**Kick-off: bench rack for Petri dishes**

Microbiology labs move and incubate dishes in loose stacks, which slide and fall. We want an open rack that keeps one stack of ten lidded dishes together on the bench, in the incubator and in an anaerobic jar. It is a cheap product, and we plan for 10,000 a year. Processes and suppliers are open.

**What it must fit**
- Ten 90 mm dishes to ISO 24998, each up to 16 mm high with its lid and 45 g filled. Dishes are 85 to 91 mm across. Lids are mostly 92.5 to 93 mm; a few makes reach 95 mm and should go in too.
- A 10 litre jar, 215 mm across and 250 mm deep inside.
- A shelf space of 110 mm square for each loaded rack.
- A mailer, 200 x 120 x 25 mm inside. If the customer has to assemble the rack, that must need no tools and no push above 50 N.

**How it is used**
- Dishes go in from above. Fingers need openings at least 50 mm wide at the sides. The whole stack must also come out in one lift.
- A stack with 92.5 mm lids may shift by 2.5 mm at most.
- The full rack must not tip on a 10 degree slope.
- With the foot of the rack held, a 5 N knock at the height of the top lid must do no damage, and a 2 N push there should move it by 5 mm at most.
- People will lift it by whatever they can grip, so no joint may open under a 20 N pull.
- Empty mass: 80 g at most.
- It works at 4 to 60 °C, usually 37 °C, and is wiped with 70% ethanol or dilute bleach. After a spill, every crevice must be open to rinsing without tools.
- We plan a clip-on tag that marks a level in the stack. Leave a place for it at each dish, outside the stack.

## Design

### What the stack asks for

Ten dishes make a column 10 x 16 = 160 mm high that weighs 10 x 0.045 x 9.81 = 4.4 N. That weight goes straight down, so the deck hardly works. The hard cases are at the top:

- A 5 N knock at 160 mm gives 5 x 160 = 800 N·mm at the deck.
- A 2 N push there may move it by 5 mm.

The 25 mm mailer is the other strong constraint, because the rack stands over 160 mm high in use.

### Four uprights, at the corners, shipped loose

| Choice | Option | Result at the brief's limits |
|---|---|---|
| Build | One moulding | Cannot enter a 25 mm mailer; 1° of draft over 166 mm also opens the circle by 2.9 mm a side |
| | **Base and loose posts** | Packs 18.5 mm thick |
| Number of posts | Three | The stack shifts 2.5 mm towards an opening, which uses the whole allowance |
| | **Four** | 1.9 mm |
| Position | Middle of the sides | 115.5 mm across the posts, over the 110 mm shelf space |
| | **Corners** | Base 93 mm square |
| Post section | Flat strip, 17 x 3 mm | About 30 mm of give under 2 N |
| | **The same strip with a spine** | About 2.6 mm |
| Joint | Screws | Need a tool |
| | Press fit alone | PP relaxes, and the grip fades |
| | Snap alone | 0.1 mm of play in a 7 mm socket lets the tip lean 0.1 / 7 x 166 = 2.4 mm |
| | **Press fit and snap** | No play when new, at nominal sizes, and a catch that stays |

The posts' dish faces lie on a 95.5 mm circle. That leaves 1.5 mm all round a 92.5 mm lid and 0.25 mm round a 95 mm one. Neighbouring posts are 56 mm apart, enough for fingers and far too narrow for a dish.

The posts rise 166 mm above the deck, 6 mm more than the stack. Their tops are arched and rounded to guide a lid in. The rack is 174 mm high, so the jar leaves 76 mm above it for a hand.

### A post that bends but comes back

Each post is a T. A curved flange, 17 mm wide and 3 mm thick, faces the dishes. A spine behind it brings the depth to 10 mm and raises the second moment of area from about 37 to 420 mm⁴.

In plain PP, at 1,200 MPa, a 2 N push would give 2 x 160³ / (3 x 1,200 x 420) = 5.4 mm on a rigid foot. That is already over the target before the socket gives. The posts are therefore of PP with 20% glass fibre: taking 2,500 MPa, they give 2.6 mm.

The tag gets ten round notches in the spine's edge, 16 mm apart, one level with the top of each dish. They face away from the stack. They are 1.5 mm deep, which leaves 8.5 mm of depth and makes the lowest notch the weakest section. A 5 N knock gives 5 x 144 x 6.2 / 287 = 16 MPa there, against the 30 MPa or so at which plain PP yields. With glass it bears more, but stretches less before it breaks. The round root raises this locally.

Fine lines run lengthwise on both faces of the flange.

### Holding a tall post in a low base

The base is 8 mm high and its sockets are 7 mm deep. The knock becomes a couple of roughly 175 N on the socket walls (817 N·mm over two thirds of 7 mm). A 14 mm socket would halve that, but the base would then be 15 mm high and the pack, with the posts laid on the base, 25.5 mm, too thick for the mailer. A 12 mm socket would still pack, at 13 + 10.5 = 23.5 mm, with a taller and heavier base. The sockets must go to that depth, because 7 mm gives too much.

The joint works in three steps:

1. **Location.** The foot is the post's own section, tapered 1°. The T enters one way only. The socket is 0.1 mm larger on each size.
2. **No play.** Two V-shaped crush ribs behind the flange's edges stand 0.1 mm into the foot. They centre it and press its dish face against the socket's inner wall.
3. **Catch.** A 0.4 mm bead on that wall drops into a groove in the foot. The groove has 0.2 mm of room above and below the bead, so moulding scatter does not stop the click.

The inner wall is the spring. It is 1 mm thick and 10 mm wide, with a relief behind it and a window below. Treated as a beam held at both ends, it sees 12 x 1.03 x 0.4 / 10² = 5% strain for a moment. PP bears that; general-purpose polystyrene would crack.

The bead's holding side is a 39° ramp, so a firm pull frees the post for washing. The window then drains the socket.

### A base that lets fingers under the stack

Between its four round corner lobes the base has hollow sides. At mid-side the deck ends 38.4 mm from the centre, so an 88 mm dish overhangs it by 5.6 mm and the smallest, 85 mm, by 4.1 mm. That edge is there for fingertips to lift the whole stack by.

A solid base would weigh about 48 g, and with 47 g of posts the rack would reach 95 g. I hollow it to a 2.5 mm deck, a 2 mm rim and ribs that are 1.4 mm thick at their free edge.

The rack stands on the four socket bosses. They take the push of assembly straight to the bench and keep rim and ribs 0.5 mm clear of it, so the underside can dry.

### Two moulds for 50,000 pieces

| Piece | Count | Material | Process | What it asks of the shape |
|---|---|---|---|---|
| Base | 1 | White PP | Injection moulding, straight vertical pull | 1° draft; a window under each bead, so steel from below forms the holding ramp and no slide is needed |
| Post | 4 | White PP with 20% glass fibre | Injection moulding, lying flat, pulled along the spine | Spine thins from 2.8 to 2.4 mm; notches and groove open along the pull |

PP resists ethanol and dilute bleach, and it is cheap. An extruded post would need its notches, groove, foot and arched top cut 40,000 times a year. The mould gives them all in one shot.

No parts are bought in.

### Putting it together

1. Lay the base on the bench, deck up.
2. Hold a post near its foot, spine towards the corner.
3. Push it down until it clicks and lands on the socket floor.
4. Repeat for the other three and tug each one.
5. Lower the dishes in.

### Check against the brief

| Target | Verdict |
|---|---|
| Ten dishes, 160 mm | Met: posts 166 mm above the deck |
| 95 mm lids | To be tested: 0.25 mm all round, so a leaning post will rub unless the new ribs keep it upright |
| Jar | Met: 122 mm across the corners, 174 mm high |
| Shelf, 110 mm | Met: base 93 mm; a shifted lid stays within 97 mm, or an estimated 104 mm if posts lean |
| Mailer | Met: 173 x 93 x 18.5 mm as drawn, 178 x 93 x 23.5 mm with 12 mm sockets |
| Push of 50 N, no tools | Missed at the tight end of moulding scatter: estimated 45 N as drawn, 100 N at worst. The crush ribs must be thinner and reach further, to yield easily yet grip a loose foot; trial mouldings with the deeper sockets, where longer ribs need more push, have to settle their size and show what they add to the tip's give |
| Openings, 50 mm | Met: 56 mm |
| Whole stack in one lift | To be tested by hand |
| Shift, 2.5 mm | 1.9 mm with upright posts; missed at the tips if a loose fit lets a post lean, by up to an estimated 3 mm; the new ribs have to hold the loosest pair upright |
| 10° slope | Met: tips at about 25° (42 mm lever, centre of mass 84 mm up) |
| 5 N knock | To be tested at room temperature and at 4 °C, where PP is more brittle: local peaks at notch and socket are estimated near 30 MPa, the yield of the base's plain PP. Missed at the usual 37 °C, and by more at 60 °C, where PP is weaker; the deeper sockets and the glass-filled posts have to pass there too |
| 5 mm under 2 N | Missed: 2.6 mm from the post and an estimated 6.6 mm from socket and base, about 9 mm in all |
| 20 N pull | To be tested: estimated 45 N from the bead alone, 21 N without friction; the hold at 60 °C, where the spring wall is softer, has to be worked out |
| 80 g | Met as drawn: 70 g; still open with the deeper sockets, which add weight |
| Cleaning | PP suits the liquids; freeing a new post by hand, at an estimated 80 N, is to be tested with the deeper sockets, which add to the pull |
| Tag | Places provided; fit to be tested once the tag exists |
| Low cost | Not costed: moulds and pieces have to be priced before the moulds are ordered |

The soft tip is the main miss, and it stays open. With a tight joint it springs back, and on a level bench the stack's weight does not load it. The posts are of glass-filled PP, which is stiffer and keeps more strength when warm, but costs more; in plain PP the tip would give 5.4 + 6.6 = 12 mm. Whether the deeper sockets bring the remaining 9 mm down to 5 mm, within 80 g, has to be worked out.

A full rack standing free tips at about 5.1 x 42 / 168 = 1.3 N at the top, so the 5 N knock matters mainly when something holds the base.

The model below still has 7 mm sockets and the first crush ribs. The two must change together, because 12 mm of the first ribs could need up to 45 x 12 / 7 = 77 N of push as drawn, and 100 x 12 / 7 = 171 N at the tight end of moulding scatter. Both changes must be drawn, and the tip's give and the weight worked out, before the moulds are ordered; trial mouldings must then prove them before release.

design.py (build123d, millimetres) builds the pieces and their assembly, and ends with product, the parts list, where each made piece names the folder of its shop programs. Its other words: bodies: what moves as one, the first standing still; joins: how the copies of a body hold; joints: a tree, each at 0 in the pose drawn; loose: taken away before the rest moves; stops: copies that meet at the end of a range; order: each copy with the way it comes from, and how far; show: about six seconds of the product at work; prop: only held or worked on; carries: the load of its use; yearly: how many are made in a year; spec: the ratings, loads, sizes and flows of such a product.

FILE: design.py
import math

from build123d import *


# What the rack holds: dish 90 with its lid, ISO 24998
DISHES = 10
DISH_D = 88
DISH_H = 15
DISH_WALL = 1
LID_D = 92.5
LID_H = 8
DISH_GRAMS = 37  # with its agar, which is weighed but not drawn
LID_GRAMS = 8
LID_PLAY = 1.5  # all round, for wider lids and a bowed post

# Base
BASE_H = 8
LOBE_AT = 35
LOBE_R = 11.5
WAIST = 40.5
BEVEL_W = 2
BEVEL_H = 2.5
DRAFT = 1
DECK_T = 2.5
RIM_T = 2
RIB_T = 1.4
BOSS_T = 1.4
PAD_H = 0.5  # keeps rim and ribs off the bench
RING_R = 18
CORNER_R = 0.8
COVE_R = 0.4

# Post
POSTS = 4
POST_ANGLE = 45
POST_H = 166
POST_DEPTH = 10
FLANGE_W = 17
FLANGE_T = 3
SPINE_T = 2.8
SPINE_TIP_T = 2.4
ROOT_R = 1.2
ARCH_R = 17
TOP_R = 1
TOP_DRAFT = 2  # the spine's top falls outward
NOTCH_R = 1.8
NOTCH_DEPTH = 1.5
LINES_AT = (-6, -4, 4, 6)
LINE_R = 1.2
LINE_DEPTH = 0.1

# Foot and socket: the post's whole section enters the base and stands on the socket's floor
FOOT_L = 7
LEAD_IN = 0.3
FLOOR_R = 0.25
SOCKET_PLAY = 0.1  # on each size of the foot
CRUSH = 0.1  # how far a crush rib's edge stands into the foot
CRUSH_ANGLE = 45  # round the flange's edge, from the spine's direction
CRUSH_SIDE = 0.6  # of the square whose corner is the rib
BRACE_Y = 6

# Detent: the socket's inner wall is a spring, whose bead clicks into a groove in the foot
SPRING_W = 10
SPRING_T = 0.9
RELIEF_W = 2.5
RELIEF_DECK_T = 1.5
WINDOW_X = 2  # behind the dish face
WINDOW_H = 1.8
SHUT_OFF = 5  # draft where steel meets steel
BEAD = 0.4
BEAD_W = 4
BEAD_HOLD = 0.5  # height of the holding ramp
BEAD_LAND = 0.2
BEAD_H = 2
BEAD_ROOM = 0.2  # in the groove, above and below the bead of a seated foot
GROOVE_W = 5

DISH_PITCH = DISH_H + DISH_WALL
CLEAR_R = LID_D / 2 + LID_PLAY
FLANGE_R = CLEAR_R + FLANGE_T / 2
BEAD_X = (BASE_H - WINDOW_H) * math.tan(math.radians(DRAFT))
OUTWARD = (Align.MIN, Align.CENTER)
POST_PLACES = PolarLocations(CLEAR_R, POSTS, POST_ANGLE).locations


def base_outline(inset=0):
    """Four round lobes, joined by tangent hollow sides."""
    rise = WAIST - LOBE_AT
    side_r = (LOBE_AT**2 + rise**2 - LOBE_R**2) / (2 * (LOBE_R - rise))
    lobe = Vector(LOBE_AT, LOBE_AT)
    blend = lobe + (Vector(WAIST + side_r, 0) - lobe).normalized() * (LOBE_R - inset)
    tip = lobe + lobe.normalized() * (LOBE_R - inset)
    with BuildSketch() as outline:
        with BuildLine():
            side = ThreePointArc((blend.X, -blend.Y), (WAIST - inset, 0), blend)
            corner = ThreePointArc(blend, tip, (blend.Y, blend.X))
            add([arc.rotate(Axis.Z, turn) for turn in (90, 180, 270) for arc in (side, corner)])
        make_face()
    return outline.sketch


def curved_slot(radius, width, thickness):
    """A slot that follows the lids, seen from a post's place."""
    half = math.degrees(math.asin((width - thickness) / 2 / radius))
    with BuildSketch() as slot:
        with BuildLine(mode=Mode.PRIVATE):
            middle = CenterArc((-CLEAR_R, 0), radius, -half, 2 * half)
        SlotArc(middle, thickness)
    return slot.sketch


def post_section():
    """A curved flange with the spine behind it."""
    flange = curved_slot(FLANGE_R, FLANGE_W, FLANGE_T)
    root, tip = SPINE_T / 2, SPINE_TIP_T / 2
    with BuildSketch() as section:
        add(flange)
        with BuildLine():
            flanks = Polyline((POST_DEPTH - tip, tip), (FLANGE_T / 2, root),
                              (FLANGE_T / 2, -root), (POST_DEPTH - tip, -tip))
            TangentArc(flanks @ 1, flanks @ 0, tangent=flanks % 1)
        make_face()
        fillet(section.vertices().sort_by_distance((FLANGE_T, 0, 0))[:2], ROOT_R)
    return section.sketch


def bead_section():
    """A long ramp above lets the foot in; a short one below holds it until it is pulled firmly."""
    with BuildSketch() as section:
        Polygon((0, 0), (BEAD, BEAD_HOLD), (BEAD, BEAD_HOLD + BEAD_LAND), (0, BEAD_H),
                (-BEAD, BEAD_H), (-BEAD, 0), align=None)
    return section.sketch


def groove_section():
    """The bead's two ramps, each set back by its room and run out through the foot's face."""
    crest = BEAD_HOLD + BEAD_LAND
    with BuildSketch() as section:
        Polygon((-BEAD, -BEAD_HOLD - BEAD_ROOM), (BEAD, BEAD_HOLD - BEAD_ROOM),
                (BEAD, crest + BEAD_ROOM), (-BEAD, 2 * BEAD_H - crest + BEAD_ROOM), align=None)
    return section.sketch


def crush_ribs():
    """A V behind each edge of the flange, leaning with the foot's taper."""
    edge_y = (FLANGE_W - FLANGE_T) / 2
    edge = Pos(math.sqrt(FLANGE_R**2 - edge_y**2) - CLEAR_R, edge_y, BASE_H)
    crest = edge * Rot(Z=CRUSH_ANGLE) * Pos(FLANGE_T / 2 - CRUSH, 0)
    with BuildPart() as ribs:
        with BuildSketch(Plane(crest)):
            RegularPolygon(CRUSH_SIDE / math.sqrt(2), 4, align=OUTWARD)
        extrude(amount=-FOOT_L - FLOOR_R, dir=Plane(crest * Rot(Y=DRAFT)).z_dir)
        mirror(about=Plane.XZ)
    return ribs.part


def socket_bosses():
    boss = offset(post_section(), BOSS_T)
    return [place * boss for place in POST_PLACES]


def base_room():
    """The hollow under the deck, between rim, ribs and socket bosses."""
    outline, bosses = base_outline(RIM_T), socket_bosses()
    relief = curved_slot(CLEAR_R - SPRING_T - RELIEF_W / 2, SPRING_W, RELIEF_W)
    with BuildPart() as room:
        with BuildSketch(Plane.XY.offset(PAD_H)):
            add(outline)

            # A ring rib with a spoke to each side and two braces to each socket
            Circle(RING_R + RIB_T / 2, mode=Mode.SUBTRACT)
            with PolarLocations(CLEAR_R / 2, POSTS):
                Rectangle(CLEAR_R, RIB_T, mode=Mode.SUBTRACT)
            with PolarLocations(CLEAR_R / 2, POSTS, POST_ANGLE), GridLocations(0, 2 * BRACE_Y, 1, 2):
                Rectangle(CLEAR_R, RIB_T, mode=Mode.SUBTRACT)

            # Socket bosses, each tied into the rim at its three ends
            add(bosses, mode=Mode.SUBTRACT)
            with Locations(POST_PLACES):
                Rectangle(FLANGE_T + BOSS_T, 2 * FLANGE_W, align=OUTWARD, mode=Mode.SUBTRACT)
                Rectangle(LOBE_R, SPINE_T + 2 * BOSS_T, align=OUTWARD, mode=Mode.SUBTRACT)
            Circle(RING_R - RIB_T / 2)
        extrude(amount=BASE_H - DECK_T - PAD_H, taper=DRAFT)
        fillet(room.edges().filter_by(Plane.XY, reverse=True), CORNER_R)
        fillet(room.edges().group_by(Axis.Z)[-1], COVE_R)

        # A relief behind each socket's inner wall lets it spring
        with BuildSketch(Plane.XY.offset(PAD_H)):
            with Locations(POST_PLACES):
                add(relief)
        extrude(amount=BASE_H - RELIEF_DECK_T - PAD_H, taper=DRAFT)
        fillet(room.edges().group_by(Axis.Z)[-1], COVE_R)

        # A window under that wall frees it from the floor and drains the socket
        with BuildPart() as windows:
            with BuildSketch():
                with Locations(POST_PLACES), Locations((WINDOW_X, 0)):
                    Rectangle(WINDOW_X + SPRING_T + RELIEF_W, SPRING_W, align=(Align.MAX, Align.CENTER))
            extrude(amount=WINDOW_H, taper=SHUT_OFF)
            fillet(windows.edges().group_by(Axis.Z)[-1], CORNER_R)
    return room.part


def make_base():
    outline, bosses, room, bead = base_outline(), socket_bosses(), base_room(), bead_section()
    socket, ribs = Pos(SOCKET_PLAY / 2, 0) * offset(post_section(), SOCKET_PLAY / 2), crush_ribs()
    with BuildPart() as base:
        with BuildSketch(Plane.XY.offset(PAD_H)):
            add(outline)
        extrude(amount=BASE_H - PAD_H, taper=DRAFT)
        deck = base.faces().sort_by(Axis.Z)[-1]
        chamfer(deck.edges(), BEVEL_W, BEVEL_H, reference=deck)

        # The rack stands on the four bosses
        with BuildSketch(Plane.XY.offset(PAD_H)):
            add(bosses)
        extrude(amount=-PAD_H, taper=SHUT_OFF)
        add(room, mode=Mode.SUBTRACT)

        # Tapered sockets that meet the dish face of each foot and clear the rest
        with BuildPart(mode=Mode.SUBTRACT) as sockets:
            with BuildSketch(Plane.XY.offset(BASE_H)):
                with Locations(POST_PLACES):
                    add(socket)
            extrude(amount=-FOOT_L, taper=DRAFT)
            fillet(sockets.edges().group_by(Axis.Z)[0], FLOOR_R)

        # Two crush ribs centre each foot and press it against the inner wall
        with Locations(POST_PLACES):
            add(ribs)

        # A bead along the lower edge of each inner wall
        with BuildSketch(*[Plane(place * Plane.XZ.location) for place in POST_PLACES]):
            with Locations((BEAD_X, WINDOW_H)):
                add(bead)
        extrude(amount=BEAD_W / 2, both=True)
    return base.part


def make_post():
    section, groove = post_section(), groove_section()
    with BuildPart() as post:
        extrude(section, amount=POST_H)

        # Arched top with soft edges
        with BuildSketch(Plane.YZ.offset(-FLANGE_T)):
            with Locations((0, POST_H - ARCH_R)):
                Rectangle(2 * FLANGE_W, 2 * ARCH_R, align=(Align.CENTER, Align.MIN))
                Circle(ARCH_R, mode=Mode.SUBTRACT)
        extrude(amount=2 * POST_DEPTH, dir=Vector(1, 0, 0).rotate(Axis.Y, TOP_DRAFT), mode=Mode.SUBTRACT)
        fillet(post.faces().sort_by(Axis.Z)[-1].edges(), TOP_R)

        # A notch for each dish
        with BuildSketch(Plane.XZ):
            with Locations([(POST_DEPTH + NOTCH_R - NOTCH_DEPTH, DISH_PITCH * (i + 1)) for i in range(DISHES)]):
                Circle(NOTCH_R)
        extrude(amount=SPINE_T, both=True, mode=Mode.SUBTRACT)

        # Fine lengthwise lines on both faces of the flange
        with BuildSketch():
            for r in (CLEAR_R + LINE_DEPTH - LINE_R, CLEAR_R + FLANGE_T - LINE_DEPTH + LINE_R):
                with Locations([(math.sqrt(r**2 - y**2) - CLEAR_R, y) for y in LINES_AT]):
                    Circle(LINE_R)
        extrude(amount=POST_H, mode=Mode.SUBTRACT)

        # Tapered foot with a lead-in
        extrude(section, amount=-FOOT_L, taper=DRAFT)
        chamfer(post.edges().group_by(Axis.Z)[0], LEAD_IN)

        # Groove that takes the whole bead before the foot lands
        with BuildSketch(Plane.XZ):
            with Locations((BEAD_X, WINDOW_H - BASE_H)):
                add(groove)
        extrude(amount=GROOVE_W / 2, both=True, mode=Mode.SUBTRACT)
    return post.part


def make_dish():
    with BuildPart() as dish:
        Cylinder(DISH_D / 2, DISH_H, align=(Align.CENTER, Align.CENTER, Align.MIN))
        offset(amount=-DISH_WALL, openings=dish.faces().sort_by(Axis.Z)[-1])
    return dish.part


def make_dish_lid():
    with BuildPart() as lid:
        Cylinder(LID_D / 2, LID_H, align=(Align.CENTER, Align.CENTER, Align.MAX))
        offset(amount=-DISH_WALL, openings=lid.faces().sort_by(Axis.Z)[0])
    return lid.part


if __name__ == "__main__":
    base, post, dish, dish_lid = make_base(), make_post(), make_dish(), make_dish_lid()
    assembly = Compound(children=[
        Location() * base,  # Base-1
        *[Pos(0, 0, BASE_H) * place * post for place in POST_PLACES],  # Post
        Pos(0, 0, BASE_H) * dish,  # Dish-1
        Pos(0, 0, BASE_H + DISH_PITCH) * dish_lid,  # Dish lid-1
    ])

UP = [0, 0, 1]
RACK_GRAMS = 70
DISH_TRAVEL = POST_H + 10
posts = [f"Post-{i + 1}" for i in range(POSTS)]
post_tip = [*tuple(POST_PLACES[0].position)[:2], BASE_H + DISHES * DISH_PITCH]
dish_side = [0, -DISH_D / 2, BASE_H + LID_H / 2]
lobe_side = [LOBE_AT, -LOBE_AT - LOBE_R, BASE_H / 2]
dish_newtons = round((DISH_GRAMS + LID_GRAMS) * 9.81 / 1000, 2)
rack_newtons = round(RACK_GRAMS * 9.81 / 1000 + dish_newtons, 2)

product = {
    "name": "Petri dish rack for ten plates",
    "yearly": 10000,
    "pieces": {
        "Base": {"folder": "base", "material": "PP", "finish": "white plastic"},
        "Post": {"folder": "post", "material": "PP-GF20", "finish": "white plastic"},
        "Dish": {"bought": "Petri dish 90 x 15 with agar", "material": "PS", "finish": "clear",
                 "grams": DISH_GRAMS, "prop": True},
        "Dish lid": {"bought": "Petri dish lid 90", "material": "PS", "finish": "clear",
                     "grams": LID_GRAMS, "prop": True},
    },
    "bodies": {"rack": ["Base-1", *posts], "dish": ["Dish-1", "Dish lid-1"]},
    "joins": [*[[name, "Base-1", how] for name in posts for how in ("press", "snap")],
              ["Dish lid-1", "Dish-1", "rests"]],
    # The dish is free to turn and to shift within its play as well as to rise
    "joints": [{"name": "dish", "type": "slide", "on": "rack", "moves": "dish", "at": [0, 0, BASE_H],
                "axis": UP, "range": [0, DISH_TRAVEL], "loose": True}],
    "stops": [{"joint": "dish", "at": 0, "between": ["Dish-1", "Base-1"]}],
    "order": [{"put": ["Base-1"]},
              *[{"put": [name], "from": UP, "travel": 2 * FOOT_L} for name in posts],
              {"put": ["Dish-1"], "from": UP, "travel": DISH_TRAVEL},
              {"put": ["Dish lid-1"], "from": UP, "travel": DISH_TRAVEL}],
    "show": [{"move": {"dish": DISH_TRAVEL}, "seconds": 3}, {"move": {"dish": 0}, "seconds": 3}],
    "carries": [{"on": ["Base-1"], "newtons": DISHES * dish_newtons}],
    "spec": {
        # Size and mass of the rack without the dish
        "size": [2 * (LOBE_AT + LOBE_R), 2 * (LOBE_AT + LOBE_R), BASE_H + POST_H],
        "grams": RACK_GRAMS,
        "mates": [["Dish-1", "dish 90"]],
        # Only cleaning liquids wet the rack, never the sample
        "wetted": ["Base-1", *posts],
        "meets": ["water", "ethanol", "bleach"],
        "range_c": [4, 60],
        # Brief loads: a knock on a tip with the base held, outward and sideways, and a tug on a post
        "loads": [{"on": "Post-1", "newtons": 5, "way": [1, 1, 0], "at": post_tip},
                  {"on": "Post-1", "newtons": 5, "way": [1, -1, 0], "at": post_tip},
                  {"on": "Post-1", "newtons": 20, "way": UP, "at": post_tip}],
        "acts": [
            {"act": "lower a dish in", "joint": "dish", "from": DISH_TRAVEL, "to": 0, "grip": "Dish-1",
             "at": dish_side, "hold": "Base-1", "by": ["weight"], "source": "worked",
             "curve": [[DISH_TRAVEL, -dish_newtons], [0.5, -dish_newtons], [0, 0]]},
            # With the one dish; a full rack weighs 5 N
            {"act": "lift", "mate": "bench", "from": 0, "to": 100, "grip": "Base-1",
             "at": lobe_side, "by": ["weight"], "source": "worked",
             "curve": [[0, 0], [0.5, rack_newtons], [100, rack_newtons]]},
            {"act": "take a dish out", "joint": "dish", "from": 0, "to": DISH_TRAVEL, "grip": "Dish-1",
             "at": dish_side, "hold": "Base-1", "by": ["weight"], "source": "worked",
             "curve": [[0, 0], [0.5, dish_newtons], [DISH_TRAVEL, dish_newtons]]},
        ],
    },
}
